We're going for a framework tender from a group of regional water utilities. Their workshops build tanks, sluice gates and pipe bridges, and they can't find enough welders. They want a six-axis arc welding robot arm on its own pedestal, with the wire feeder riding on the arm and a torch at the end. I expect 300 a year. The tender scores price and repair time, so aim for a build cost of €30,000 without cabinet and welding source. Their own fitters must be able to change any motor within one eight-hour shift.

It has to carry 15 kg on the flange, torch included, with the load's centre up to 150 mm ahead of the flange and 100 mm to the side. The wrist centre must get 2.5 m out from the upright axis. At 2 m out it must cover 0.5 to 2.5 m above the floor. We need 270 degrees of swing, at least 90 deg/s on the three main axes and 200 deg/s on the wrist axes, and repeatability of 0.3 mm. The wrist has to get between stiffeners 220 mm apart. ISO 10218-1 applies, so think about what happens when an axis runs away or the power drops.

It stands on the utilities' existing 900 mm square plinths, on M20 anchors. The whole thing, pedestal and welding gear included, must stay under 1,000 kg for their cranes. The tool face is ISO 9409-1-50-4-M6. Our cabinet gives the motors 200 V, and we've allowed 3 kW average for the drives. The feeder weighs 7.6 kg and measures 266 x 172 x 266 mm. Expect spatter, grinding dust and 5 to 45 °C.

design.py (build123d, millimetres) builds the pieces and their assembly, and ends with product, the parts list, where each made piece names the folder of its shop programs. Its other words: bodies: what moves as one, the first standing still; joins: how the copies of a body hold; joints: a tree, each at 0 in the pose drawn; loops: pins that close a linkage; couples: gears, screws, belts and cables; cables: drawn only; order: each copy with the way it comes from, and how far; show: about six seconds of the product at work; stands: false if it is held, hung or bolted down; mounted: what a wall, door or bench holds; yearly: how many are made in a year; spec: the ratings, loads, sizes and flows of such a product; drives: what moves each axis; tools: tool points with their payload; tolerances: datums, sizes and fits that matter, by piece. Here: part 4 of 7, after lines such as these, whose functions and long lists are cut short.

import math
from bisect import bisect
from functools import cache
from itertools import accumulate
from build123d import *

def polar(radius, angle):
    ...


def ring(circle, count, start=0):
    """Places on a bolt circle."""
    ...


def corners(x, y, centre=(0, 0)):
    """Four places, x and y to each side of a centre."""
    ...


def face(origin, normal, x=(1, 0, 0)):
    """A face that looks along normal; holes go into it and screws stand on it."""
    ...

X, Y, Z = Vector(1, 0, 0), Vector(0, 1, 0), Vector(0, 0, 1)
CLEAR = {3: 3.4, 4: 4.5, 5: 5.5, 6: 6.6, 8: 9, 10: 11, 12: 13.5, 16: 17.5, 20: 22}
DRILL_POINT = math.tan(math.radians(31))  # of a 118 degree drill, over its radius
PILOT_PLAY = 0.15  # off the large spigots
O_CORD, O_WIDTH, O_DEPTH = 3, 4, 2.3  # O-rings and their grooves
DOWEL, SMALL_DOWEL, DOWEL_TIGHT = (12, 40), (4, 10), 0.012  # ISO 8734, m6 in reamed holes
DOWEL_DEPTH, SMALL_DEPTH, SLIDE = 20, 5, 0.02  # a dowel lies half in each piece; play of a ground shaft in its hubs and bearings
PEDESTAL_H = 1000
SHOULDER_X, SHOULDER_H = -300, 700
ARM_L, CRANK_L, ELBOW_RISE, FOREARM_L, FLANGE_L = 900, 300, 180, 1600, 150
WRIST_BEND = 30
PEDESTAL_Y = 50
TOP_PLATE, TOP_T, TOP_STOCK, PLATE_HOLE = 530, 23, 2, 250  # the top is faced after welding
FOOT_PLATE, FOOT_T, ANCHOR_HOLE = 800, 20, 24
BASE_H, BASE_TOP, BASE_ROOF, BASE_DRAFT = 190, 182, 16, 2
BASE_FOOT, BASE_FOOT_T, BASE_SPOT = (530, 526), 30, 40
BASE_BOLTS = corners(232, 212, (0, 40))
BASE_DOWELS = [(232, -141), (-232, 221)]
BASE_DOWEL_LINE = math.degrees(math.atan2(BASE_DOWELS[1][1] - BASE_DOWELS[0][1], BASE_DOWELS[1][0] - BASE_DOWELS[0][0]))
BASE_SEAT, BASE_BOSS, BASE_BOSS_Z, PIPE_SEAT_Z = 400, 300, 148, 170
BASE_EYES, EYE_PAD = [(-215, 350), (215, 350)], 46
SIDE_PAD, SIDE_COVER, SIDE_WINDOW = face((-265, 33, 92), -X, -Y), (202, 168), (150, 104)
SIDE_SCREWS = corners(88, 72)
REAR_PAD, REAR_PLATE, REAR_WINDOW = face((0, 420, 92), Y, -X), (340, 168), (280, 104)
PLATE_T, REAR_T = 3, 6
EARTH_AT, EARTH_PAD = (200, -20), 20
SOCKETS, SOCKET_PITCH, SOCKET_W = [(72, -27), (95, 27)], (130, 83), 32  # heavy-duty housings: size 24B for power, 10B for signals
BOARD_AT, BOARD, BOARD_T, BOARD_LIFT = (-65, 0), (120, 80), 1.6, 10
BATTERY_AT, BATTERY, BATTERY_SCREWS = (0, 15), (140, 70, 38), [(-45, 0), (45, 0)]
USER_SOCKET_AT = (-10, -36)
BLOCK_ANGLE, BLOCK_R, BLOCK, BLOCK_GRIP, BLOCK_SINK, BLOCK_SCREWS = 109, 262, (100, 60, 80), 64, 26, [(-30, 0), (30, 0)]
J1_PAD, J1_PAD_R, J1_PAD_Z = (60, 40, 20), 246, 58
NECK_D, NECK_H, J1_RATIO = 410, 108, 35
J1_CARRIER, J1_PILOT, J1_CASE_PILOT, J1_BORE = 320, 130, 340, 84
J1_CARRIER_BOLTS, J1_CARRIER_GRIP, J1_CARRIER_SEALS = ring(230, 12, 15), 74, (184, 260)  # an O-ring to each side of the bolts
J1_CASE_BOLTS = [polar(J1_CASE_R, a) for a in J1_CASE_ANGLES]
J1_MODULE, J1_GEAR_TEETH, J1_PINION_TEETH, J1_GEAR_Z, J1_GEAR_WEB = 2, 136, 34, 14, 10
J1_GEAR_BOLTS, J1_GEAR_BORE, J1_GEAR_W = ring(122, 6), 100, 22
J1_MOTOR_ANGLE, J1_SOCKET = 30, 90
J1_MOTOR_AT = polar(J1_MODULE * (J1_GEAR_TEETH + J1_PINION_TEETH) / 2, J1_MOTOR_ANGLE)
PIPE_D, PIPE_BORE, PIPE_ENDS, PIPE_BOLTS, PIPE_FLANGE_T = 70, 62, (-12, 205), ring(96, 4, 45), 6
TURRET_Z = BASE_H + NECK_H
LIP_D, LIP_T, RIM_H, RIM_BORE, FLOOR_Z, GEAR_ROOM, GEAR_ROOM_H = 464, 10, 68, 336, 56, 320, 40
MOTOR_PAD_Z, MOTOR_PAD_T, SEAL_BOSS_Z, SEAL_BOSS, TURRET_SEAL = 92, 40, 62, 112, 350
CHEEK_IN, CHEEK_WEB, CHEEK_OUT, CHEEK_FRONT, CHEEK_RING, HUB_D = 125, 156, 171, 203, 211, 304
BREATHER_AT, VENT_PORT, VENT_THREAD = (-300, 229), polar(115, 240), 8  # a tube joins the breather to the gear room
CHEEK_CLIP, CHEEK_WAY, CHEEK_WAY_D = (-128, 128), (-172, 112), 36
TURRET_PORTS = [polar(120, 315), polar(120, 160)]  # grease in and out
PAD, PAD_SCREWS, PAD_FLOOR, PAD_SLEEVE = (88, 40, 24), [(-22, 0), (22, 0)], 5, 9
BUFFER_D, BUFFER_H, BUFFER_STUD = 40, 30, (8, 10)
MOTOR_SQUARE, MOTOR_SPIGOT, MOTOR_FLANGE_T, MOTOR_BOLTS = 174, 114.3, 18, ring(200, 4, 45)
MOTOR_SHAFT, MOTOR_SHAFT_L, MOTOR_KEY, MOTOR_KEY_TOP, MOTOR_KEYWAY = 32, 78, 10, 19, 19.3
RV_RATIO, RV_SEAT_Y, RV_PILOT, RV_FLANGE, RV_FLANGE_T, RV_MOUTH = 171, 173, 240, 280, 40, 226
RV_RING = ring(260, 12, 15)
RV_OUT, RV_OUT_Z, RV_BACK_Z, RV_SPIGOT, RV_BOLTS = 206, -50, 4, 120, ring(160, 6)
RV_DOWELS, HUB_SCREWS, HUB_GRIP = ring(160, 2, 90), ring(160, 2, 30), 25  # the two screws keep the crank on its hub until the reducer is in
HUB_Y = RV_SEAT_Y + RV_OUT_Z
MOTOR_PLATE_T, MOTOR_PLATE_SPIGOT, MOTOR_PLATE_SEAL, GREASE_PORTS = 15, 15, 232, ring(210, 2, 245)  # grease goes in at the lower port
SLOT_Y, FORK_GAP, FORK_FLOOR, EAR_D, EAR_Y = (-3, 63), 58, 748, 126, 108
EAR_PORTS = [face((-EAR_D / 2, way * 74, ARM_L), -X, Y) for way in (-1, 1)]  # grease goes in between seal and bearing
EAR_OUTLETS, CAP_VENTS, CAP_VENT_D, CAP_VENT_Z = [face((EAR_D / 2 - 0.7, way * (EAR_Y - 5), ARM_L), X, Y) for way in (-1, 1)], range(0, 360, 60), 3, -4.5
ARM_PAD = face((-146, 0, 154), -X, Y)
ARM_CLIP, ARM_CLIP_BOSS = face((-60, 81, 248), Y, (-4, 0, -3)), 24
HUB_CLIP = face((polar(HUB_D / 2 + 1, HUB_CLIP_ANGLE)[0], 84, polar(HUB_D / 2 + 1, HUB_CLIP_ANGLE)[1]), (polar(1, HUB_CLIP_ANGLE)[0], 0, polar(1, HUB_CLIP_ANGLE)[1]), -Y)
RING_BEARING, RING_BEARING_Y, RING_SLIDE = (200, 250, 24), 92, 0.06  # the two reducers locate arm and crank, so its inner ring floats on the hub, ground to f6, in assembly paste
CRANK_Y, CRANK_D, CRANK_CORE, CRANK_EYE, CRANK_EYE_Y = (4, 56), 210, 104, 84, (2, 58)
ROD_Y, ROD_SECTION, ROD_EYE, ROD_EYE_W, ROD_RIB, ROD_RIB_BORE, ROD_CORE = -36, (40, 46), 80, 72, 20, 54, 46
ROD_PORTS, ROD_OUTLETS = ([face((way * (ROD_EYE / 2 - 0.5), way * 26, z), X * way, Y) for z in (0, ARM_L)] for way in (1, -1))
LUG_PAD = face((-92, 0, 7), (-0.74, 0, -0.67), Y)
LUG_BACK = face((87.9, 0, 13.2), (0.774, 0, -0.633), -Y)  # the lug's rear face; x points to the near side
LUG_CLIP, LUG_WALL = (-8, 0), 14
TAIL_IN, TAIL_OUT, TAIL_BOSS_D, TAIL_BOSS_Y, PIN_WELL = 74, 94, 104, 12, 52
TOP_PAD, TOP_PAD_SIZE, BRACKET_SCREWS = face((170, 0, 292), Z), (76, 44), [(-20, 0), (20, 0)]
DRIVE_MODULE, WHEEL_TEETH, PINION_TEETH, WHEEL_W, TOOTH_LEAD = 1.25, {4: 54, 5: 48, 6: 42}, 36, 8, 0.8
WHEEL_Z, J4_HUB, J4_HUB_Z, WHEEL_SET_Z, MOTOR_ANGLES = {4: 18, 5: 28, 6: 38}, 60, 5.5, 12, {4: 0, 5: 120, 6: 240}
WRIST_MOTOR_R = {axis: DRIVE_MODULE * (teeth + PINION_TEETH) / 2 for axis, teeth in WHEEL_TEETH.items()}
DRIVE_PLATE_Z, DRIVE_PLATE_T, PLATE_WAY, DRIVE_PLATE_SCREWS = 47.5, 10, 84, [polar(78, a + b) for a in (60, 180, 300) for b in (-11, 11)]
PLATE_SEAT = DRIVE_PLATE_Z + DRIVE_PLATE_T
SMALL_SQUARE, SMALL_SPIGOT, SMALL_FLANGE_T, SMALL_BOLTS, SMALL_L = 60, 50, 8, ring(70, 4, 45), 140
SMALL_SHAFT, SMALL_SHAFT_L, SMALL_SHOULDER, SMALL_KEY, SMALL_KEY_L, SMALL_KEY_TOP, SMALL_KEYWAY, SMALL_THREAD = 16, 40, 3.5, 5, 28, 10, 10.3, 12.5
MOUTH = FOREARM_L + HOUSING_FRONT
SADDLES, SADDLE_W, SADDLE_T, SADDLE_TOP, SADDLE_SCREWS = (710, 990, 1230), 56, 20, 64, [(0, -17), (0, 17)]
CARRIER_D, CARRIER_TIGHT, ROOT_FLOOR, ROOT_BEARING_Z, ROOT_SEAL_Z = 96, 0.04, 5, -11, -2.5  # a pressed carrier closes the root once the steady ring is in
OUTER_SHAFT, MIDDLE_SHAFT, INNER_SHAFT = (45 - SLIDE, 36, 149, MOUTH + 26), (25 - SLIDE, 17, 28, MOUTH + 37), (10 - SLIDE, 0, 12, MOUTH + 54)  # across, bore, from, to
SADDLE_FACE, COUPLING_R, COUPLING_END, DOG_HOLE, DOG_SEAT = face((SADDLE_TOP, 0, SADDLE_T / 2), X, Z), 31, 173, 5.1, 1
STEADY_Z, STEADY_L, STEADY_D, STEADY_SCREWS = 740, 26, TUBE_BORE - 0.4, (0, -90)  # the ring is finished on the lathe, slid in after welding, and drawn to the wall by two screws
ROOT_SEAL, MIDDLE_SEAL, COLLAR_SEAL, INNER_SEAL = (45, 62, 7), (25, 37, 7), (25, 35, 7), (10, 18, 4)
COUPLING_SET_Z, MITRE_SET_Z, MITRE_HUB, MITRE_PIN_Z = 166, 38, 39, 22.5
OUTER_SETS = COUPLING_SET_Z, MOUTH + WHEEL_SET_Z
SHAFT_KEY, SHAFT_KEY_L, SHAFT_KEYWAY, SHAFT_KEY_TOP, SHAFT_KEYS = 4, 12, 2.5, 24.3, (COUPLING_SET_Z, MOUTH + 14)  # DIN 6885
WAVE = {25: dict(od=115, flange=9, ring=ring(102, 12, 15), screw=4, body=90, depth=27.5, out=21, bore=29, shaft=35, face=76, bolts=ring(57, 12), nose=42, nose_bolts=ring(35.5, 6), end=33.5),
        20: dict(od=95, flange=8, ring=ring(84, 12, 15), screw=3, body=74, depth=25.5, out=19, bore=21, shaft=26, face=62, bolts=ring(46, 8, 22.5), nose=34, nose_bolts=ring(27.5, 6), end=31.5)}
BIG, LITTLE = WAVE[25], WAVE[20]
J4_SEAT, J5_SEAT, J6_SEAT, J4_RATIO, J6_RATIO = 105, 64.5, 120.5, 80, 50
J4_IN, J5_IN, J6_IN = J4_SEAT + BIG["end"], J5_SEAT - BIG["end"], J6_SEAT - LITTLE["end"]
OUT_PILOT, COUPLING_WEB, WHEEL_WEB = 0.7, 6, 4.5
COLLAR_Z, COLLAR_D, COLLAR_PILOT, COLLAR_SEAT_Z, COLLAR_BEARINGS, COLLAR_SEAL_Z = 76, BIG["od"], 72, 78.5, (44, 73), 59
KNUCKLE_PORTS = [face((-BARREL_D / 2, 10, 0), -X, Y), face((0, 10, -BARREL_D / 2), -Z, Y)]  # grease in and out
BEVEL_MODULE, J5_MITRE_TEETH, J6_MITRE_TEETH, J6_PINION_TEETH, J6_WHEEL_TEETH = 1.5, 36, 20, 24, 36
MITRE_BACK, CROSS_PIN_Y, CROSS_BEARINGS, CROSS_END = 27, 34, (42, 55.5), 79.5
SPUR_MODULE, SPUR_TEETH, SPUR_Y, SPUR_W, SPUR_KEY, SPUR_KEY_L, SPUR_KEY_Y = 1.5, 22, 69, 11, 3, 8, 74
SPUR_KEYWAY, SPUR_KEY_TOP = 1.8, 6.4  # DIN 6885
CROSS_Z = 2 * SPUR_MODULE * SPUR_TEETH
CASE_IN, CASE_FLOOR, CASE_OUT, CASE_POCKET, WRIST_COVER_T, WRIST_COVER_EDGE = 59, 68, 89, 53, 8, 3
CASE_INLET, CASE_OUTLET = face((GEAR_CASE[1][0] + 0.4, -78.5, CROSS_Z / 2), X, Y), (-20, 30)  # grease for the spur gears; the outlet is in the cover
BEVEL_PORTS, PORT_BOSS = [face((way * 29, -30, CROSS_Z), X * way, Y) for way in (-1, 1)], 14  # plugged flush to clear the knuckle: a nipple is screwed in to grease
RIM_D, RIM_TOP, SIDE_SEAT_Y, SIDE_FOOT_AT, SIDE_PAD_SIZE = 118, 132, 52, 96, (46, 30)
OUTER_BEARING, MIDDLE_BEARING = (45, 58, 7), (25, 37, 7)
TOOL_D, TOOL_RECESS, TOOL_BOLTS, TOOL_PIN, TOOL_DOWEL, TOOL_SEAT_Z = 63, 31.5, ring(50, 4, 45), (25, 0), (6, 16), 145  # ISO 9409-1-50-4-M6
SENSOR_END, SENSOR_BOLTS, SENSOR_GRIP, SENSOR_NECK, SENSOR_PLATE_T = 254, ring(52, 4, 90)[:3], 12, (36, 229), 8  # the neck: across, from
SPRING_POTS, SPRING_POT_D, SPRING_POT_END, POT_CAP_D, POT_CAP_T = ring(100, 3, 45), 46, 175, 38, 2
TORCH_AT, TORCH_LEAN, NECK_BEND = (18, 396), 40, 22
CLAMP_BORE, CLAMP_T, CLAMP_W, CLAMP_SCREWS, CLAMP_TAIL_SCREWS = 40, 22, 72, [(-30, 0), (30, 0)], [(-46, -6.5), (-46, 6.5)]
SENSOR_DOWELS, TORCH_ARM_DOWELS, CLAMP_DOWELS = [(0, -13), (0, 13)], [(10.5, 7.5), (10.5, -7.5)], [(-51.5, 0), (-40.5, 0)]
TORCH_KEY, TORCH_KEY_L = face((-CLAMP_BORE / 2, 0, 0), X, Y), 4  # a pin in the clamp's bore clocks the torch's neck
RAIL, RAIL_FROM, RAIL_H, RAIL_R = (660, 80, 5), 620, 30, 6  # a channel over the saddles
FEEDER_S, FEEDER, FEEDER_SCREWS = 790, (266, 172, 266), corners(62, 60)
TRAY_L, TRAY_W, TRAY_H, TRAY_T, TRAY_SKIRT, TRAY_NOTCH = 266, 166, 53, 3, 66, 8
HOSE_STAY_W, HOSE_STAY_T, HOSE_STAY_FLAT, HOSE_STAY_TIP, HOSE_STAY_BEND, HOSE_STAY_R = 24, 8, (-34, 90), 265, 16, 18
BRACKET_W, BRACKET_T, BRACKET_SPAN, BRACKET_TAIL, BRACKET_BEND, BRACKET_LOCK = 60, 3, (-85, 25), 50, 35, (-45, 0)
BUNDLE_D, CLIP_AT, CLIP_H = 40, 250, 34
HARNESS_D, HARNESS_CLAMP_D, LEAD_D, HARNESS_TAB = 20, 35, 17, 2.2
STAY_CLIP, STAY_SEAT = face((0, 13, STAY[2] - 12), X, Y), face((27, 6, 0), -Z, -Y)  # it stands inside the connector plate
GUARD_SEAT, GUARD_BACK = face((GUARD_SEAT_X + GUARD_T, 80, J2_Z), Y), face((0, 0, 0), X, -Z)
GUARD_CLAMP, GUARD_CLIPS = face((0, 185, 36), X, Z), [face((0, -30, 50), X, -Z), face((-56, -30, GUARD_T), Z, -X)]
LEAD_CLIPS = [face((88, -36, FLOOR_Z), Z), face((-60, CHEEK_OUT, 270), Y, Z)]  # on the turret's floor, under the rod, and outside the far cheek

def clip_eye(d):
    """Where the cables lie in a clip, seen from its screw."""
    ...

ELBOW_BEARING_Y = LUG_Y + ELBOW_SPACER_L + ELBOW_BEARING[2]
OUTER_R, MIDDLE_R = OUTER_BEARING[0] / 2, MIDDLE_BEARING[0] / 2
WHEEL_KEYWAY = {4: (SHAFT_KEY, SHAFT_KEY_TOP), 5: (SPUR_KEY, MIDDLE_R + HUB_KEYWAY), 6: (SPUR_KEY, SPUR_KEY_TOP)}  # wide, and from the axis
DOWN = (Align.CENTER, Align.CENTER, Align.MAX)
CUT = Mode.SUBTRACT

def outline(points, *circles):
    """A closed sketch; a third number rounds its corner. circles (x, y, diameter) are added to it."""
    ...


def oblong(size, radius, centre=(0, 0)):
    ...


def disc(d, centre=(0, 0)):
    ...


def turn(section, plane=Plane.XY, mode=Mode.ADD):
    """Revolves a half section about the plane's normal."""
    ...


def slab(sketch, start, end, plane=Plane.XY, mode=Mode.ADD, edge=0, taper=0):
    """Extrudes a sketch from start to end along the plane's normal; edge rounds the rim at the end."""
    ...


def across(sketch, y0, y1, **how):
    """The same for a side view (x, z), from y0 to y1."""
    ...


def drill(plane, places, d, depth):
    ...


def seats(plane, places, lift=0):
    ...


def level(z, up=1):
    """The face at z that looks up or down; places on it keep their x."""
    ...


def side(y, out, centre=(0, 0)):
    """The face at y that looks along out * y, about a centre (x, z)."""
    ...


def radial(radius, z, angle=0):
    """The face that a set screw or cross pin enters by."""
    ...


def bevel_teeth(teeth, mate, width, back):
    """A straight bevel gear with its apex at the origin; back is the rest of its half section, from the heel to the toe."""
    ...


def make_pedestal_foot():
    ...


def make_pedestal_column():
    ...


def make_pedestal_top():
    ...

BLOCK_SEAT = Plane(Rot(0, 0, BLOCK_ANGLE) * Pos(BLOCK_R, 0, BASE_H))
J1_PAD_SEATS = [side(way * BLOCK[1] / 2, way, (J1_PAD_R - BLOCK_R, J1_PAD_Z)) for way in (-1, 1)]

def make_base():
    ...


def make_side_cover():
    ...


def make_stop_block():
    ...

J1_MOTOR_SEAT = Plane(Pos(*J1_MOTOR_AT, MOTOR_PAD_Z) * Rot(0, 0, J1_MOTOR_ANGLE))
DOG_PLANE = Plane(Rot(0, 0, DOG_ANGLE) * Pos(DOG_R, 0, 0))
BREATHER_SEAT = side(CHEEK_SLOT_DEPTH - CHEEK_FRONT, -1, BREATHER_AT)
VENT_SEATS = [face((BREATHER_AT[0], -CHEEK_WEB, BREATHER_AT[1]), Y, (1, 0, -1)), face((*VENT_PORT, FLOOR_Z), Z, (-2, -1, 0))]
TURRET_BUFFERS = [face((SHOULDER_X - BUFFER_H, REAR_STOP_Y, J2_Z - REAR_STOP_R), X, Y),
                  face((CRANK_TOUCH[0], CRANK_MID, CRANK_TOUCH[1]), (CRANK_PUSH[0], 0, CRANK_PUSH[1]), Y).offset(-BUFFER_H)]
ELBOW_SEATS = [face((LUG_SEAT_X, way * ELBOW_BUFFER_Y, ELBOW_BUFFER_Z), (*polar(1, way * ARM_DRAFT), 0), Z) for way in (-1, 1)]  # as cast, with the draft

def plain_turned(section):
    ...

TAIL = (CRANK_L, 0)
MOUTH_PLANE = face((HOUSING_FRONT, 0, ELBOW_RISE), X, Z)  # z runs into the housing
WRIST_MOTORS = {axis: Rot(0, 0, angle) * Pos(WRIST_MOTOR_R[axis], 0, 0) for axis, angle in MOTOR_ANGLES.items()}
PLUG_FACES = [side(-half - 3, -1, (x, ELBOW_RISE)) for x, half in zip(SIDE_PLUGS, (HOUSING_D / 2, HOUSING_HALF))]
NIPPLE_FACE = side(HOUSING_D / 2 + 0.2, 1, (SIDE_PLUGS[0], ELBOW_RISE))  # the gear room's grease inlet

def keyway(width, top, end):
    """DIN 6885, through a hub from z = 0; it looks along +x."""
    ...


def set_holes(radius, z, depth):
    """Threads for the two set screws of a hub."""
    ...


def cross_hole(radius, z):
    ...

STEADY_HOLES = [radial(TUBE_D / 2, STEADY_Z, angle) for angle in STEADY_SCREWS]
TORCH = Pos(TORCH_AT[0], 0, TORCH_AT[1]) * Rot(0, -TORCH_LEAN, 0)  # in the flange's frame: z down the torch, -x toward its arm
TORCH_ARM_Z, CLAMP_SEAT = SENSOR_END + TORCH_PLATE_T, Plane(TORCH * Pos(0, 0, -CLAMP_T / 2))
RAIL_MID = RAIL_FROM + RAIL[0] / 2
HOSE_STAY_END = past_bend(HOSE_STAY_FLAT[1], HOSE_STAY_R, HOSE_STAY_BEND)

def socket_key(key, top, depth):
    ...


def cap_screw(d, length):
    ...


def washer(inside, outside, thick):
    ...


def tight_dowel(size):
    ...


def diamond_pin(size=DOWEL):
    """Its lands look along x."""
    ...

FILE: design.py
@cache
def eye_bolt(d):
    """DIN 580."""
    collar, outer, inner, length, middle = {12: (30, 54, 30, 20.5, 26), 16: (35, 63, 35, 27, 30.5)}[d]
    with BuildPart() as bolt:
        turn([(0, -length), (d / 2, -length, 1), (d / 2, 0), (collar / 2, 0), (collar / 2, 5), (4, 0.8 * d), (0, 0.8 * d)])
        with Locations(Location((0, 0, middle + 2), (90, 0, 0))):
            Torus((outer + inner) / 4, (outer - inner) / 4 - 1)
    return bolt.part


@cache
def make_grease_nipple():
    with BuildPart() as nipple:
        turn([(0, -5.5), (3, -5.5, 0.6), (3, 3), (2.45, 4.4), (2.45, 5.8), (3.25, 6.8), (3.25, 7.9), (1.6, 10.5), (0, 10.5)])
        with BuildSketch():
            RegularPolygon(3.5, 6, major_radius=False)
        extrude(amount=3)
    return nipple.part


@cache
def make_relief_valve():
    with BuildPart() as valve:
        turn([(0, -5.5), (3, -5.5, 0.6), (3, 3), (3.2, 3), (3.2, 8, 0.8), (0, 8)])
        with BuildSketch():
            RegularPolygon(3.5, 6, major_radius=False)
        extrude(amount=3)
    return valve.part


@cache
def buffer(d, height, stud):
    return plain_turned([(0, -stud[1]), (stud[0] / 2, -stud[1], 0.6), (stud[0] / 2, 0), (d / 2, 0), (d / 2, height, 2), (0, height)])


@cache
def make_stopper_pad():
    with BuildPart() as pad:
        slab(oblong(J1_PAD, 3), 0, J1_PAD[2], edge=2)
        turn([(0, -BUFFER_STUD[1]), (BUFFER_STUD[0] / 2, -BUFFER_STUD[1], 0.6), (BUFFER_STUD[0] / 2, 0), (0, 0)])
    return pad.part


BREATHER_D, BREATHER_NECK, BREATHER_END, VENT_EYE = 20, 22, 60, (18, 0, 12)
BREATHER_AXIS = face((0, 0, BREATHER_D / 2 + 3), -X, Y)


def make_breather():
    """A banjo on its hollow screw."""
    with BuildPart() as breather:
        turn([(0, -8), (VENT_THREAD / 2, -8, 0.6), (VENT_THREAD / 2, 0), (BREATHER_D / 2, 0), (BREATHER_D / 2, BREATHER_D + 5, 1), (0, BREATHER_D + 5)])
        turn([(0, 0), (BREATHER_D / 2 - 1, 0), (BREATHER_D / 2 - 1, BREATHER_NECK + 6), (0, BREATHER_NECK + 6)], BREATHER_AXIS)
        socket_key(6, BREATHER_D + 5, 4)
    return breather.part


def make_breather_cap():
    with BuildPart() as cap:
        turn([(0, BREATHER_NECK + 6), (BREATHER_D / 2 + 1, BREATHER_NECK + 6, 1), (BREATHER_D / 2 + 1, BREATHER_END, 3), (0, BREATHER_END)], BREATHER_AXIS)
    return cap.part


@cache
def make_vent_elbow():
    with BuildPart() as elbow:
        turn([(0, -7), (VENT_THREAD / 2, -7, 0.6), (VENT_THREAD / 2, 0), (6.5, 0), (6.5, VENT_EYE[2] + 6.5, 2), (0, VENT_EYE[2] + 6.5)])
        turn([(0, 0), (5.5, 0), (5.5, VENT_EYE[0], 1), (0, VENT_EYE[0])], face((0, 0, VENT_EYE[2]), X, Y))
    return elbow.part


@cache
def make_pad_sleeve():
    """The screw clamps this, and not the rubber."""
    return plain_turned([(3.2, 0), (PAD_SLEEVE / 2, 0), (PAD_SLEEVE / 2, PAD_FLOOR), (7, PAD_FLOOR), (7, PAD_FLOOR + 1), (3.2, PAD_FLOOR + 1)])


@cache
def make_pipe_guard():
    inside, outside = PIPE_BORE / 2 - 2.5, PIPE_BORE / 2 + 0.2
    return plain_turned([(inside, -12, 1), (outside, -12, 1), (outside, 0), (PIPE_D / 2 - 0.5, 0), (PIPE_D / 2 - 0.5, 3, 1), (inside, 3, 1.5)])


@cache
def make_cheek_grommet():
    hole, web = CHEEK_WAY_D / 2, CHEEK_OUT - CHEEK_WEB
    return plain_turned([(hole - 5, -3, 1.5), (hole + 3, -3, 1.5), (hole + 3, 0), (hole, 0), (hole, web), (hole + 3, web), (hole + 3, web + 3, 1.5), (hole - 5, web + 3, 1.5)])


@cache
def cable_clip(d):
    """A rubber-lined steel band; its screw stands at the origin, and the cables run along y."""
    x, _, z = clip_eye(d)
    with BuildPart() as clip:
        slab(oblong((7.5 - x, 15), 5, ((7.5 + x) / 2, 0)), 0, HARNESS_TAB)
        across(disc(2 * z - 0.4, (x, z)), -8.7, 8.7)
        across(disc(d, (x, z)), -9, 9, mode=CUT)
        drill(level(HARNESS_TAB), [(0, 0)], 6.4, HARNESS_TAB)
    return clip.part


BARREL = face((0, 0, 2.8), X, Y)  # of the earth terminal; the wire leaves along +x


def make_earth_terminal():
    with BuildPart() as terminal:
        with BuildSketch():
            Circle(6)
            Rectangle(12.8, 4.76, align=(Align.MIN, Align.CENTER))
            Circle(3.2, mode=CUT)
        extrude(amount=1)
        slab(disc(5.6) - disc(3.6), 12.2, 18.4, BARREL)
    return terminal.part


def make_earth_sleeve():
    with BuildPart() as sleeve:
        slab(disc(6.7) - disc(5.66), 13, 26.5, BARREL)
        fillet(sleeve.edges().filter_by(GeomType.CIRCLE).group_by(Axis.X)[-1].sort_by(SortBy.RADIUS)[-1], 0.2)
    return sleeve.part


@cache
def make_standoff():
    """Male and female M3."""
    with BuildPart() as post:
        with BuildSketch():
            RegularPolygon(2.75, 6, major_radius=False)
        extrude(amount=BOARD_LIFT)
        Cylinder(1.5, 6, align=DOWN)
        drill(level(BOARD_LIFT), [(0, 0)], 3, 7)
    return post.part


@cache
def parallel_key(width, length, sunk):
    with BuildPart() as key:
        slab(oblong((length, width), width / 2 - 0.001), -sunk, width - sunk)
    return key.part


def connector(pitch):
    """Bulkhead housing with its insert, and the cabinet's hood locked on."""
    with BuildPart() as plug:
        slab(oblong((pitch + 10, 43), 5), 0, 5)
        slab(oblong((pitch - 10, 43), 6), 5, 28)
        slab(oblong((pitch - 12, 41), 7), 28, 80, edge=6, taper=2)
        slab(oblong((24, 48), 3), 16, 36)  # locking lever
        slab(disc(32), 78, 98, edge=3)
        slab(oblong((pitch - 19, 34), 3), 0, -14)
        drill(level(5), corners(pitch / 2, SOCKET_W / 2), CLEAR[4], 5)
    return plug.part


def make_user_socket():
    with BuildPart() as socket:
        turn([(0, -16), (10, -16), (10, 0), (14, 0), (14, 4), (12, 4), (12, 46, 2), (0, 46)])
    return socket.part


def make_battery_case():
    with BuildPart() as case:
        slab(oblong(BATTERY, 5), 0, BATTERY[2], edge=3)
        drill(level(0, -1), BATTERY_SCREWS, 4, 11)
    return case.part


def octagon(flats):
    with BuildSketch() as sketch:
        RegularPolygon(flats / 2, 8, major_radius=False, rotation=22.5)
    return sketch.sketch


@cache
def main_stator(length):
    """z = 0 is the flange's face; the shaft points to -z and the sockets to +x."""
    with BuildPart() as motor:
        slab(oblong((MOTOR_SQUARE, MOTOR_SQUARE), 15), 0, MOTOR_FLANGE_T)
        slab(octagon(MOTOR_SQUARE - 1), MOTOR_FLANGE_T, length)
        for z in (MOTOR_FLANGE_T + 42, length - 8):  # seams of the end shields
            slab(octagon(MOTOR_SQUARE) - octagon(MOTOR_SQUARE - 4), z, z + 1.5, mode=CUT)
        turn([(0, -5), (MOTOR_SPIGOT / 2, -5, 0.5), (MOTOR_SPIGOT / 2, 0), (0, 0)])
        slab(oblong((48, 48), 5), 0, 10, radial(MOTOR_SQUARE / 2 - 1, length - 40))  # power socket with its plug
        slab(disc(38), 10, 46, radial(MOTOR_SQUARE / 2 - 1, length - 40), edge=4)
        with Locations(Location((-MOTOR_SQUARE / 2 - 11, 0, 34), (0, 0, 0))):  # lifting eye
            Torus(11, 3)
        drill(level(MOTOR_FLANGE_T), MOTOR_BOLTS, CLEAR[12], MOTOR_FLANGE_T)
        turn([(0, -5), (20.1, -5), (20.1, 22), (50, 22), (50, length - 62), (20.1, length - 62), (20.1, length - 40), (61, length - 40), (61, length - 30), (10.1, length - 30), (10.1, length), (0, length)], mode=CUT)
    return motor.part


@cache
def main_rotor(length):
    """Keyed shaft, magnet rotor, brake disc and encoder disc."""
    with BuildPart() as rotor:
        turn([(0, -MOTOR_SHAFT_L), (MOTOR_SHAFT / 2, -MOTOR_SHAFT_L, 1), (MOTOR_SHAFT / 2, -6), (20, -6), (20, 22.5), (49.4, 22.5), (49.4, length - 62.5), (20, length - 62.5), (20, length - 39.5),
              (60, length - 39.5), (60, length - 30.5), (10, length - 30.5), (10, length + 20), (28, length + 20), (28, length + 22), (0, length + 22)])
        slab(oblong((44, MOTOR_KEY), MOTOR_KEY / 2 - 0.01), -6, 0, radial(MOTOR_KEY_TOP, 24 - MOTOR_SHAFT_L))
    return rotor.part


@cache
def make_encoder_cap():
    with BuildPart() as cap:
        slab(octagon(MOTOR_SQUARE - 1), 0, 14, edge=3)
        turn([(0, 13), (78, 13), (56, 26), (50, 52, 6), (0, 52)])
        slab(oblong((40, 64), 4, (66, 0)), 12, 44, edge=3)
        slab(disc(22), 0, 22, radial(84, 29), edge=2)
        for place in ring(116, 4, 45):  # lugs of the encoder, with their screw heads
            slab(disc(14, place), 14, 30, edge=1)
            slab(disc(7, place), 30, 34, edge=0.5)
        turn([(0, 0), (10.5, 0), (10.5, 16), (40, 16), (40, 44), (0, 44)], mode=CUT)
    return cap.part


@cache
def make_wrist_stator():
    with BuildPart() as motor:
        slab(oblong((SMALL_SQUARE, SMALL_SQUARE), 6), 0, SMALL_FLANGE_T)
        slab(octagon(SMALL_SQUARE - 0.5), SMALL_FLANGE_T, SMALL_L)
        turn([(0, -3), (SMALL_SPIGOT / 2, -3, 0.3), (SMALL_SPIGOT / 2, 0), (0, 0)])
        drill(level(SMALL_FLANGE_T), SMALL_BOLTS, CLEAR[5], SMALL_FLANGE_T)
        turn([(0, -3), (10.1, -3), (10.1, 14), (17, 14), (17, 100), (7.6, 100), (7.6, 116), (22, 116), (22, 122), (4.1, 122), (4.1, SMALL_L), (0, SMALL_L)], mode=CUT)
    return motor.part


@cache
def make_wrist_rotor():
    """Keyed shaft, magnet rotor, brake disc and encoder stub."""
    with BuildPart() as rotor:
        turn([(0, -SMALL_SHAFT_L), (SMALL_SHAFT / 2, -SMALL_SHAFT_L, 0.5), (SMALL_SHAFT / 2, -SMALL_SHOULDER), (10, -SMALL_SHOULDER), (10, 14.5), (16.6, 14.5), (16.6, 99.5), (7.5, 99.5), (7.5, 116.5),
              (21.5, 116.5), (21.5, 121.5), (4, 121.5), (4, SMALL_L + 6), (0, SMALL_L + 6)])
        slab(oblong((SMALL_KEY_L, SMALL_KEY), SMALL_KEY / 2 - 0.01), -SMALL_KEY, 0, radial(SMALL_KEY_TOP, -(SMALL_SHAFT_L + SMALL_SHOULDER) / 2))
        drill(level(-SMALL_SHAFT_L, -1), [(0, 0)], 5, SMALL_THREAD)
    return rotor.part


@cache
def make_wrist_encoder():
    with BuildPart() as cap:
        slab(octagon(SMALL_SQUARE - 0.5), 0, 24, edge=3)
        for y in (-13, 13):  # power and encoder sockets
            slab(oblong((18, 14), 2, (0, y)), 23, 38)
        drill(level(0, -1), [(0, 0)], 30, 18)
    return cap.part


J1_SLEEVE_TOP = NECK_H + J1_GEAR_Z


def make_j1_carrier():
    with BuildPart() as carrier:
        turn([(J1_BORE / 2, -7), ((J1_PILOT - PILOT_PLAY) / 2, -7, 1), ((J1_PILOT - PILOT_PLAY) / 2, 0), (J1_CARRIER / 2, 0), (J1_CARRIER / 2, 30), (145, 36), (145, 72), (J1_CARRIER / 2, 78), (J1_CARRIER / 2, 100), (56, 100), (56, 72), (64, 72), (64, 60), (56, 60), (56, 40), (J1_BORE / 2, 40)])
        drill(level(100), J1_CARRIER_BOLTS, CLEAR[16], 100)
        drill(level(100), J1_CARRIER_BOLTS, 26, 100 - J1_CARRIER_GRIP)
    return carrier.part


def make_j1_case():
    with BuildPart() as case:
        turn([(J1_CARRIER / 2 + 0.1, 4), (NECK_D / 2 + 3, 4, 2), (NECK_D / 2 + 3, 16), (NECK_D / 2, 19), (NECK_D / 2, NECK_H, 1), ((J1_CASE_PILOT - PILOT_PLAY) / 2, NECK_H), ((J1_CASE_PILOT - PILOT_PLAY) / 2, NECK_H + 5, 1),
              (J1_CARRIER / 2 + 0.1, NECK_H + 5), (J1_CARRIER / 2 + 0.1, 77.9), (145.1, 71.9), (145.1, 36.1), (J1_CARRIER / 2 + 0.1, 30.1)])
        drill(level(NECK_H), J1_CASE_BOLTS, 12, 28)
    return case.part


def make_j1_sleeve():
    with BuildPart() as sleeve:
        turn([(J1_BORE / 2, 40.2), (55.9, 40.2), (55.9, 60.1), (63.9, 60.1), (63.9, 71.9), (55.9, 71.9), (55.9, 100.5), (70, 100.5), (70, J1_SLEEVE_TOP), (J1_GEAR_BORE / 2, J1_SLEEVE_TOP), (J1_GEAR_BORE / 2, J1_SLEEVE_TOP + 6, 0.5), (J1_BORE / 2, J1_SLEEVE_TOP + 6)])
        drill(level(J1_SLEEVE_TOP), J1_GEAR_BOLTS, 6, 14)
    return sleeve.part


@cache
def make_rv_case():
    with BuildPart() as case:
        turn([(RV_OUT / 2 + 0.1, -46), ((RV_PILOT - PILOT_PLAY) / 2, -46, 1), ((RV_PILOT - PILOT_PLAY) / 2, 0), (RV_FLANGE / 2, 0, 1), (RV_FLANGE / 2, RV_FLANGE_T, 1), (RV_MOUTH / 2, RV_FLANGE_T, 0.5), (RV_MOUTH / 2, 20), (RV_OUT / 2 + 0.1, 20),
              (RV_OUT / 2 + 0.1, 1.9), (95.1, -2.1), (95.1, -25.9), (RV_OUT / 2 + 0.1, -29.9)])
        drill(level(RV_FLANGE_T), RV_RING, CLEAR[12], RV_FLANGE_T)
    return case.part


@cache
def make_rv_output():
    with BuildPart() as output:
        turn([(0, RV_OUT_Z - 6), (RV_SPIGOT / 2, RV_OUT_Z - 6, 1), (RV_SPIGOT / 2, RV_OUT_Z), (RV_OUT / 2, RV_OUT_Z, 1), (RV_OUT / 2, -30), (95, -26), (95, -2), (RV_OUT / 2, 2), (RV_OUT / 2, RV_BACK_Z),
              (25, RV_BACK_Z), (25, -40), (0, -40)])
        drill(level(RV_BACK_Z), RV_BOLTS, CLEAR[16], RV_BACK_Z - RV_OUT_Z)
        drill(level(RV_OUT_Z, -1), RV_DOWELS, DOWEL[0], DOWEL_DEPTH + 1)
    return output.part


@cache
def make_rv_input():
    floor = RV_FLANGE_T + MOTOR_PLATE_T - MOTOR_SHAFT_L
    with BuildPart() as gear:
        turn([(0, -39.8), (24.9, -39.8), (24.9, 34, 1), (MOTOR_SHAFT / 2, 34, 1), (MOTOR_SHAFT / 2, floor), (0, floor)])
        with Locations((0, 0, floor)):
            Box(MOTOR_KEYWAY, MOTOR_KEY, 60, align=(Align.MIN, Align.CENTER, Align.MIN), mode=CUT)
    return gear.part


@cache
def wave_housing(size):
    """A hollow strain wave unit: its flange seats on z = 0, and its output looks up."""
    w = WAVE[size]
    with BuildPart() as case:
        turn([(w["shaft"] / 2 + 0.45, -w["depth"]), ((w["body"] - SLIDE) / 2, -w["depth"], 0.8), ((w["body"] - SLIDE) / 2, 0), (w["od"] / 2, 0), (w["od"] / 2, w["flange"]), (w["body"] / 2, w["flange"]), (w["body"] / 2, w["out"] - 1, 0.8),
              (w["face"] / 2 + 0.1, w["out"] - 1), (w["face"] / 2 + 0.1, 2), (w["shaft"] / 2 + 0.45, 2)])
        drill(level(w["flange"]), w["ring"], CLEAR[w["screw"]], w["flange"])
    return case.part


@cache
def wave_output(size):
    w = WAVE[size]
    with BuildPart() as output:
        turn([(w["shaft"] / 2 + 0.1, 2.3), (w["face"] / 2, 2.3, 0.5), (w["face"] / 2, w["out"], 0.2), (w["shaft"] / 2 + 0.1, w["out"])])
        drill(level(w["out"]), w["bolts"], 4, 7)
    return output.part


@cache
def wave_input(size):
    w = WAVE[size]
    with BuildPart() as shaft:
        turn([(w["bore"] / 2, -w["end"]), (w["nose"] / 2, -w["end"]), (w["nose"] / 2, -w["depth"] - 0.4), (w["shaft"] / 2, -w["depth"] - 0.4), (w["shaft"] / 2, w["out"] + 1, 0.5), (w["bore"] / 2, w["out"] + 1)])
        drill(level(-w["end"], -1), w["nose_bolts"], 3, 4.5)
    return shaft.part

def make_j5_mitre_pinion():
    with BuildPart() as gear:
        bevel_teeth(J5_MITRE_TEETH, J5_MITRE_TEETH, 7, [(24, 30), (MITRE_HUB / 2, 30), (MITRE_HUB / 2, 42), (14.3, 42), (14.3, COLLAR_BEARINGS[0]), (MIDDLE_R, COLLAR_BEARINGS[0]), (MIDDLE_R, 24.5), (19, 24.5)])
        keyway(*WHEEL_KEYWAY[5], COLLAR_BEARINGS[0])
        set_holes(MITRE_HUB / 2, MITRE_SET_Z, 9)
    return gear.part


def ring_wheel(teeth, mate, unit, seat):
    """A bevel wheel, bored and drilled for the input end of a strain wave unit, which lies at z = seat."""
    nose, recess = unit["nose"] / 2, unit["nose_bolts"][0][0] + 2.95
    with BuildPart() as gear:
        bevel_teeth(teeth, mate, 7, [(25, seat + 3), (nose, seat + 3), (nose, seat), (unit["bore"] / 2 - 1, seat), (unit["bore"] / 2 - 1, seat - WHEEL_WEB), (recess, seat - WHEEL_WEB)])
        drill(level(seat), unit["nose_bolts"], CLEAR[3], WHEEL_WEB)
        drill(level(seat - WHEEL_WEB), [(0, 0)], 2 * recess, 12)
    return gear.part


def make_j5_mitre_wheel():
    return ring_wheel(J5_MITRE_TEETH, J5_MITRE_TEETH, BIG, J5_IN)


def make_j6_bevel_wheel():
    return ring_wheel(J6_WHEEL_TEETH, J6_PINION_TEETH, LITTLE, J6_IN - CROSS_Z)


@cache
def make_j6_mitre_gear():
    with BuildPart() as gear:
        bevel_teeth(J6_MITRE_TEETH, J6_MITRE_TEETH, 6, [(12, 18), (9, 18), (9, MITRE_BACK), (5, MITRE_BACK), (5, 12)])
        cross_hole(9, MITRE_PIN_Z)
    return gear.part


def make_j6_bevel_pinion():
    with BuildPart() as gear:
        bevel_teeth(J6_PINION_TEETH, J6_WHEEL_TEETH, 7, [(15, 30), (9, 30), (9, 37.5), (6.8, 37.5), (6.8, CROSS_BEARINGS[0]), (5, CROSS_BEARINGS[0]), (5, 22)])
        cross_hole(9, CROSS_PIN_Y)
    return gear.part


@cache
def make_spring_cap():
    """Closes one of the sensor's three spring housings, and sets its force."""
    top = SPRING_POT_END
    with BuildPart() as cap:
        turn([(0, top - 10), (7, top - 10), (7, top - POT_CAP_T), (POT_CAP_D / 2, top - POT_CAP_T), (POT_CAP_D / 2, top, 0.5), (0, top)])
    return cap.part


def make_collision_sensor():
    """Its insulating back fits ISO 9409-1-50-4-M6."""
    with BuildPart() as sensor:
        grooves = [(r + step, z + along) for r, z in ((42, 200), (40, 217)) for step, along in ((0, -2), (-3, -1), (-3, 1), (-2, 2))]
        turn([(0, FLANGE_L - 4), (TOOL_RECESS / 2, FLANGE_L - 4, 0.5), (TOOL_RECESS / 2, FLANGE_L), (39, FLANGE_L), (39, RIM_TOP + 1), (56, RIM_TOP + 1, 1), (56, 166, 2), (42, 168), *grooves,
              (38, SENSOR_NECK[1], 2), (SENSOR_NECK[0] / 2, SENSOR_NECK[1]), (SENSOR_NECK[0] / 2, SENSOR_END - SENSOR_PLATE_T), (32, SENSOR_END - SENSOR_PLATE_T, 1), (32, SENSOR_END), (0, SENSOR_END)])
        for place in SPRING_POTS:
            slab(disc(SPRING_POT_D, place), FLANGE_L + 1, SPRING_POT_END - POT_CAP_T)
            slab(disc(SPRING_POT_D, place) - disc(79), RIM_TOP + 3, FLANGE_L + 1)
        for z in (196, 208):  # screws of the switch
            slab(disc(8), -4, 11, radial(41, z, 160), edge=1)
        add([Pos(*place) * make_spring_cap() for place in SPRING_POTS], mode=CUT)
        drill(level(SENSOR_END), TOOL_BOLTS, CLEAR[6], SENSOR_END - FLANGE_L)
        drill(level(SENSOR_END), TOOL_BOLTS, 11, SENSOR_END - FLANGE_L - SENSOR_GRIP)
        drill(level(SENSOR_END), SENSOR_BOLTS, 6, SENSOR_PLATE_T)
        # At each end one dowel lies in a slot, so that it only clocks the joint
        drill(level(SENSOR_END), SENSOR_DOWELS[:1], SMALL_DOWEL[0], SMALL_DEPTH + 1)
        slab(oblong((SMALL_DOWEL[0], SMALL_DOWEL[0] + 1), SMALL_DOWEL[0] / 2 - 0.001, SENSOR_DOWELS[1]), 0, -SMALL_DEPTH - 1, level(SENSOR_END), CUT)
        slab(oblong((TOOL_DOWEL[0] + 1, TOOL_DOWEL[0]), TOOL_DOWEL[0] / 2 - 0.001, TOOL_PIN), 0, TOOL_DOWEL[1] / 2 + 1, level(FLANGE_L), CUT)
    return sensor.part


NECK_START, NECK_STRAIGHT, NECK_R = 54, 32, 80
NOZZLE = Pos(-NECK_R, 0, NECK_START + NECK_STRAIGHT) * Rot(0, -NECK_BEND, 0) * Pos(NECK_R, 0, 40)


def make_torch_body():
    with BuildPart() as body:
        turn([(0, -150), (18, -150), (20, -128), (28, -122), (30, -100), (30, -30), (27, -CLAMP_T / 2), (CLAMP_BORE / 2, -CLAMP_T / 2), (CLAMP_BORE / 2, CLAMP_T / 2), (23, CLAMP_T / 2), (23, 44, 2), (18, 44),
              (18, NECK_START), (0, NECK_START)])
        slab(disc(SMALL_DOWEL[0]), 0, TORCH_KEY_L + 1, TORCH_KEY, CUT)
    return body.part


def make_torch_neck():
    with BuildPart() as neck:
        slab(disc(21), NECK_START, NECK_START + NECK_STRAIGHT)
        revolve(neck.faces().sort_by(Axis.Z)[-1], Axis((-NECK_R, 0, NECK_START + NECK_STRAIGHT), -Y), NECK_BEND)
        slab(disc(21), -40, 0, Plane(NOZZLE))
    return neck.part


def make_torch_nozzle():
    """Gas nozzle round the contact tip."""
    return plain_turned([(0, 0), (14.5, 0, 2), (14.5, 22), (13.5, 24), (13.5, 66), (10, 90), (8.5, 90), (11, 66), (11, 40), (4, 40), (3, 88), (0, 88)])


FEEDER_FOOT = 10
FEEDER_MID = (0, FEEDER_FOOT + FEEDER[2] / 2)
FEEDER_OUTLET, FEEDER_INLETS = (10, 98), [(-45, 200), (-45, 166), (-45, 90), (20, 90)]


FEEDER_CORNERS = [Pos(0, 0, FEEDER_MID[1]) * Rot(0, 90 * k, 0) for k in range(4)]
FEEDER_SOCKET = face((2 - FEEDER[0] / 2, *FEEDER_OUTLET), -X, Y)
GUARD_CUT = 208  # the corners beyond this, measured along both sides together, are the plastic guards


def make_feeder_case():
    """With its insulating feet and the central torch socket."""
    half = FEEDER[0] / 2
    with BuildPart() as case:
        for way in (-1, 1):
            across(outline([(x, FEEDER_MID[1] + z) for x, z in octagon_points(half - 2, GUARD_CUT)]), 0, way * (FEEDER[1] / 2 - 2), edge=4)
        for x, z in [(x, FEEDER_MID[1] + z) for x in (-72, -24, 24, 72) for z in (-18, 18)]:  # rivets of the drive's plate
            across(disc(7, (x, z)), 2 - FEEDER[1] / 2, 0.5 - FEEDER[1] / 2)
        for place in FEEDER_SCREWS:
            slab(disc(22, place), 0, FEEDER_FOOT + 4)
        drill(level(0, -1), FEEDER_SCREWS, 6, 12)
        drill(FEEDER_SOCKET, [(0, 0)], 33, 14)
        add([corner * make_feeder_guard() for corner in FEEDER_CORNERS], mode=CUT)
    return case.part


def octagon_points(half, cut):
    return [(i * a, j * b) for i, j, turn_over in ((1, 1, 0), (-1, 1, 1), (-1, -1, 0), (1, -1, 1)) for a, b in [(half, cut - half), (cut - half, half)][::-1 if turn_over else 1]]


@cache
def make_feeder_guard():
    half = FEEDER[0] / 2
    with BuildPart() as guard:
        across(outline([(half, GUARD_CUT - half), (half, half, 26), (GUARD_CUT - half, half)]), -FEEDER[1] / 2, FEEDER[1] / 2)
        across(Rot(0, 0, 45) * Pos(GUARD_CUT / math.sqrt(2), 0) * outline([(1, 8), (-12, 16), (-12, -16), (1, -8)]), -50, 50)  # dovetail
        for way in (-1, 1):
            drill(side(way * FEEDER[1] / 2, way, (half - 19, half - 19)), [(0, 0)], 12, 4)
    return guard.part


def make_torch_plug():
    """The hose's central plug with its kink guard."""
    return plain_turned([(0, -12), (16.5, -12, 1), (16.5, 0), (26, 0), (26, 22, 3), (21, 24), (23, 70), (21, 130), (17, 200), (0, 200)])


@cache
def make_feeder_inlet():
    return plain_turned([(0, 0), (13, 0), (13, 16, 2), (10, 16), (9, 36), (0, 36)])


def make_hose_clip():
    with BuildPart() as clip:
        slab(disc(BUNDLE_D + 14), -16, 16, face((0, 0, CLIP_H), X, Y))
        slab(oblong((30, 24), 4), 0, CLIP_H - BUNDLE_D / 2)
        for way in (-1, 1):  # ears with the screws that close it
            slab(oblong((24, 14), 4, (0, way * (BUNDLE_D / 2 + 12))), CLIP_H - 5, CLIP_H + 5)
            slab(disc(9, (0, way * (BUNDLE_D / 2 + 13))), CLIP_H - 10, CLIP_H + 10)
        slab(disc(BUNDLE_D + 1), -17, 17, face((0, 0, CLIP_H), X, Y), CUT)
        drill(level(0, -1), [(0, 0)], 8, 11)
    return clip.part


# ======== Where everything stands


def meshed(teeth, toward, mate_teeth, mate_toward, mate_turn):
    """How far a gear is turned to mesh; toward is the angle at which each sees the other."""
    return toward - (180 - (mate_toward - mate_turn) * mate_teeth) % 360 / teeth


def on(frame, plane, places=((0, 0),), lift=0):
    return [frame * seat for seat in seats(plane, places, lift)]


def at(frame, plane, lift=0):
    return on(frame, plane, lift=lift)[0]


def spin(angle):
    return Rot(0, 0, angle)


def up(z):
    return Pos(0, 0, z)


FLIP = Rot(180, 0, 0)
SIDES = (-1, 1)
PEDESTAL = Pos(0, PEDESTAL_Y, 0)
BASE = up(PEDESTAL_H)
SIDE_AT, REAR_AT = at(BASE, SIDE_PAD), at(BASE, REAR_PAD)
EARTH = REAR_AT * Pos(*EARTH_AT, 0) * spin(-90)
BOARD_PLACE = REAR_AT * Pos(*BOARD_AT, -BOARD_LIFT) * FLIP
PIPE = BASE * up(PIPE_SEAT_Z)
NECK = BASE * up(BASE_H)
TURRET = BASE * up(TURRET_Z)
J1_MOTOR = at(TURRET, J1_MOTOR_SEAT)
J1_ROTOR = TURRET * Pos(*J1_MOTOR_AT, MOTOR_PAD_Z) * spin(meshed(J1_PINION_TEETH, J1_MOTOR_ANGLE + 180, J1_GEAR_TEETH, J1_MOTOR_ANGLE, 0))
J1_PINION_PLACE = J1_ROTOR * up(-MOTOR_SHAFT_L - 1)
DOG_PLACE, BLOCK_PLACE = at(TURRET, DOG_PLANE), at(BASE, BLOCK_SEAT)
BREATHER, VENTS = at(TURRET, BREATHER_SEAT), [at(TURRET, seat) for seat in VENT_SEATS]
SHOULDER = BASE * Pos(SHOULDER_X, 0, SHOULDER_H)
REDUCERS = [at(SHOULDER, side(way * RV_SEAT_Y, way)) for way in SIDES]
FLANGES = [place * up(RV_FLANGE_T) for place in REDUCERS]
SHOULDER_MOTORS = [place * up(MOTOR_PLATE_T) * spin(45 * way) for place, way in zip(FLANGES, SIDES)]
RING_PLACE = at(SHOULDER, side(RING_BEARING_Y, 1))
HOUSING = SHOULDER * up(ARM_L)
ROD = SHOULDER * Pos(CRANK_L, ROD_Y, 0)
ROD_ENDS = [SHOULDER * Pos(CRANK_L, 0, z) for z in (0, ARM_L)]
ROD_BEARINGS = [at(end, side(ROD_Y + way * ROD_RIB / 2, way)) for end in ROD_ENDS for way in SIDES]
ELBOW_BEARINGS = [at(HOUSING, side(way * ELBOW_BEARING_Y, -way)) for way in SIDES]
ELBOW_CAPS = [at(HOUSING, side(way * EAR_Y, way)) for way in SIDES]
ROD_CAPS = [at(HOUSING, side(way * TAIL_OUT, way, TAIL)) for way in SIDES]
OUTPUT_FACES = [at(SHOULDER, side(y, out)) for y, out in ((-HUB_Y, -1), (CRANK_Y[1], 1), (HUB_Y, 1))]
STAY_PLACE, GUARD = at(REAR_AT, STAY_SEAT), at(TURRET, GUARD_SEAT)
HARNESS_CLIPS = [*(at(GUARD, seat) for seat in GUARD_CLIPS), at(SHOULDER, HUB_CLIP), at(SHOULDER, ARM_CLIP), *on(HOUSING, LUG_BACK, [LUG_CLIP])]
HARNESS_CLAMPS, LEAD_PLACES = [at(STAY_PLACE, STAY_CLIP), at(GUARD, GUARD_CLAMP)], [at(TURRET, seat) for seat in LEAD_CLIPS]
GRIPS = HARNESS_CLIPS + HARNESS_CLAMPS + LEAD_PLACES
BUFFERS, J1_PADS = [at(TURRET, seat) for seat in TURRET_BUFFERS], [at(BLOCK_PLACE, seat) for seat in J1_PAD_SEATS]
ELBOW_BUFFERS = [at(SHOULDER, seat) for seat in ELBOW_SEATS]
CRANK_AXIS = at(SHOULDER, side(0, 1))
PADS = [at(SHOULDER, ARM_PAD), at(HOUSING, LUG_PAD)]
DRIVE = at(HOUSING, MOUTH_PLANE)
TUBE = DRIVE * up(-MOUTH)
STEADY_SEATS = [at(TUBE, seat) for seat in STEADY_HOLES]
KNUCKLE = TUBE * spin(180)
WRIST = KNUCKLE * Rot(0, 180 - WRIST_BEND, 0)
NEAR = at(WRIST, side(0, -1))  # z toward the gear case, y toward the flange
SIDE_ARM = at(WRIST, face((0, 0, 0), Y, -X))

OUTER_CROSS_TURN = 90
IDLER_TURN = meshed(SPUR_TEETH, 90, SPUR_TEETH, 270, OUTER_CROSS_TURN)
INNER_CROSS_TURN = meshed(SPUR_TEETH, 90, SPUR_TEETH, 270, IDLER_TURN)
SHAFT_TURN = meshed(J6_MITRE_TEETH, 90, J6_MITRE_TEETH, 270 - WRIST_BEND, INNER_CROSS_TURN)
CROSS = [NEAR * spin(INNER_CROSS_TURN), NEAR * Pos(0, CROSS_Z, 0) * spin(OUTER_CROSS_TURN)]
IDLER_PLACE = NEAR * Pos(0, CROSS_Z / 2, SPUR_Y) * spin(IDLER_TURN)
SHAFTS, WHEEL_PLACE = TUBE * spin(SHAFT_TURN), DRIVE * spin(SHAFT_TURN)
SMALL_MOTORS = [DRIVE * up(PLATE_SEAT) * place for place in WRIST_MOTORS.values()]
PINION_PLACES = [DRIVE * Pos(*polar(WRIST_MOTOR_R[axis], a), 0) * spin(meshed(PINION_TEETH, a + 180, WHEEL_TEETH[axis], a, SHAFT_TURN * (axis > 4))) for axis, a in MOTOR_ANGLES.items()]
J5_WHEEL = at(KNUCKLE, side(0, 1)) * spin(meshed(J5_MITRE_TEETH, 270, J5_MITRE_TEETH, 270, SHAFT_TURN))
J6_WHEEL = WRIST * up(CROSS_Z) * spin(meshed(J6_WHEEL_TEETH, 270, J6_PINION_TEETH, 90, OUTER_CROSS_TURN))
J4_UNIT, J5_UNIT, J6_UNIT = TUBE * up(J4_SEAT) * FLIP, at(KNUCKLE, side(J5_SEAT, 1)), WRIST * up(J6_SEAT)
TORCH_PLACE = WRIST * TORCH
WRIST_CENTRE = Pos(TUBE.position)
RAIL_PLACE = WRIST_CENTRE * Pos(RAIL_MID, 0, SADDLE_TOP)
TRAY = WRIST_CENTRE * Pos(FEEDER_S, 0, SADDLE_TOP + RAIL[2])
FEEDER_PLACE = TRAY * up(TRAY_H)
TORCH_PLUG = at(FEEDER_PLACE, FEEDER_SOCKET)
INLETS = [at(FEEDER_PLACE, face((FEEDER[0] / 2 - 2, y, z), X, Y)) for y, z in FEEDER_INLETS]
HOSE_STAY = at(HOUSING, TOP_PAD)
BRACKET = HOSE_STAY * HOSE_STAY_END * Pos(CLIP_AT, 0, -BRACKET_T)
CLIP = BRACKET * up(BRACKET_T + HOSE_STAY_T)
GREASE_IN, GREASE_OUT = ([TURRET * Pos(*TURRET_PORTS[k], FLOOR_Z), FLANGES[0] * Pos(*GREASE_PORTS[k], MOTOR_PLATE_T), FLANGES[1] * Pos(*GREASE_PORTS[1 - k], MOTOR_PLATE_T)] for k in (0, 1))
GREASE_IN += [at(HOUSING, NIPPLE_FACE), *(at(SHOULDER, way_in) for way_in in EAR_PORTS), *(at(ROD, way_in) for way_in in ROD_PORTS), at(KNUCKLE, KNUCKLE_PORTS[0]), at(WRIST, CASE_INLET)]
GREASE_OUT += [*(at(HOUSING, plug) for plug in PLUG_FACES), at(KNUCKLE, KNUCKLE_PORTS[1]), *(at(WRIST, plug) for plug in BEVEL_PORTS), NEAR * Pos(*CASE_OUTLET, CASE_OUT + WRIST_COVER_T)]
RELIEFS = [*(at(SHOULDER, way_out) for way_out in EAR_OUTLETS), *(at(ROD, way_out) for way_out in ROD_OUTLETS)]
SPOTTED = 8 - DOG_SEAT - 0.65 * DRILL_POINT  # how far an M5 x 8 stands out of its shaft
OUTER_BEARINGS, MIDDLE_BEARINGS = (STEADY_Z - OUTER_BEARING[2] / 2, MOUTH + ROOT_BEARING_Z), (*COLLAR_BEARINGS, OUTER_SHAFT[3] - MIDDLE_SEAL[2] - 1 - MIDDLE_BEARING[2])
INNER_BEARINGS = MOUTH + DRIVE_PLATE_Z + 1, MIDDLE_SHAFT[2]
KEYED_HUBS = [*((TUBE, OUTER_SHAFT[0] / 2, z, SHAFT_KEY - SHAFT_KEYWAY) for z in OUTER_SETS), (SHAFTS, MIDDLE_SHAFT[0] / 2, MITRE_SET_Z, SPUR_KEY - SPUR_KEYWAY)]
TORCH_DOWELS = [*on(WRIST, level(SENSOR_END), SENSOR_DOWELS, -SMALL_DEPTH), *on(WRIST, level(TORCH_ARM_Z), TORCH_ARM_DOWELS, -SMALL_DEPTH), *on(WRIST, CLAMP_SEAT, CLAMP_DOWELS, -SMALL_DEPTH),
                at(TORCH_PLACE, TORCH_KEY, TORCH_KEY_L - SMALL_DOWEL[1])]
IN_GROOVE = up(O_CORD / 2 - O_DEPTH)

if __name__ == "__main__":
    assembly = Compound(children=[
        PEDESTAL * make_pedestal_foot(),  # Pedestal foot-1
        PEDESTAL * up(FOOT_T) * make_pedestal_column(),  # Pedestal column-1
        PEDESTAL * up(PEDESTAL_H - TOP_T) * make_pedestal_top(),  # Pedestal top-1
        on(BASE, level(-DOWEL_DEPTH), BASE_DOWELS)[0] * tight_dowel(DOWEL),  # Base dowel-1
        on(BASE, level(-DOWEL_DEPTH), BASE_DOWELS)[1] * spin(BASE_DOWEL_LINE + 90) * diamond_pin(),  # Base diamond pin-1
        BASE * make_base(),  # Base-1
        *[p * washer(21, 37, 3) for p in on(BASE, level(BASE_FOOT_T), BASE_BOLTS)],  # Base washer
        *[p * cap_screw(20, 55) for p in on(BASE, level(BASE_FOOT_T + 3), BASE_BOLTS)],  # Base bolt
        *[p * eye_bolt(16) for p in on(BASE, level(BASE_H), BASE_EYES)],  # Base eye bolt
        BLOCK_PLACE * make_stop_block(),  # Stop block-1
        BLOCK_PLACE * up(-DOWEL_DEPTH) * tight_dowel(DOWEL),  # Block dowel-1
        *[p * cap_screw(16, 90) for p in on(BLOCK_PLACE, level(BLOCK_GRIP), BLOCK_SCREWS)],  # Block screw
        *[p * make_stopper_pad() for p in J1_PADS],  # Stopper pad
        SIDE_AT * make_side_cover(),  # Side cover-1
        *[p * cap_screw(6, 10) for p in on(SIDE_AT, level(PLATE_T), SIDE_SCREWS)],  # Cover screw
        SIDE_AT * Pos(*BATTERY_AT, 0) * FLIP * make_battery_case(),  # Battery case-1
        *[p * cap_screw(4, 12) for p in on(SIDE_AT * Pos(*BATTERY_AT, 0), level(PLATE_T), BATTERY_SCREWS)],  # Battery screw
        SIDE_AT * Pos(*USER_SOCKET_AT, PLATE_T) * make_user_socket(),  # User socket-1
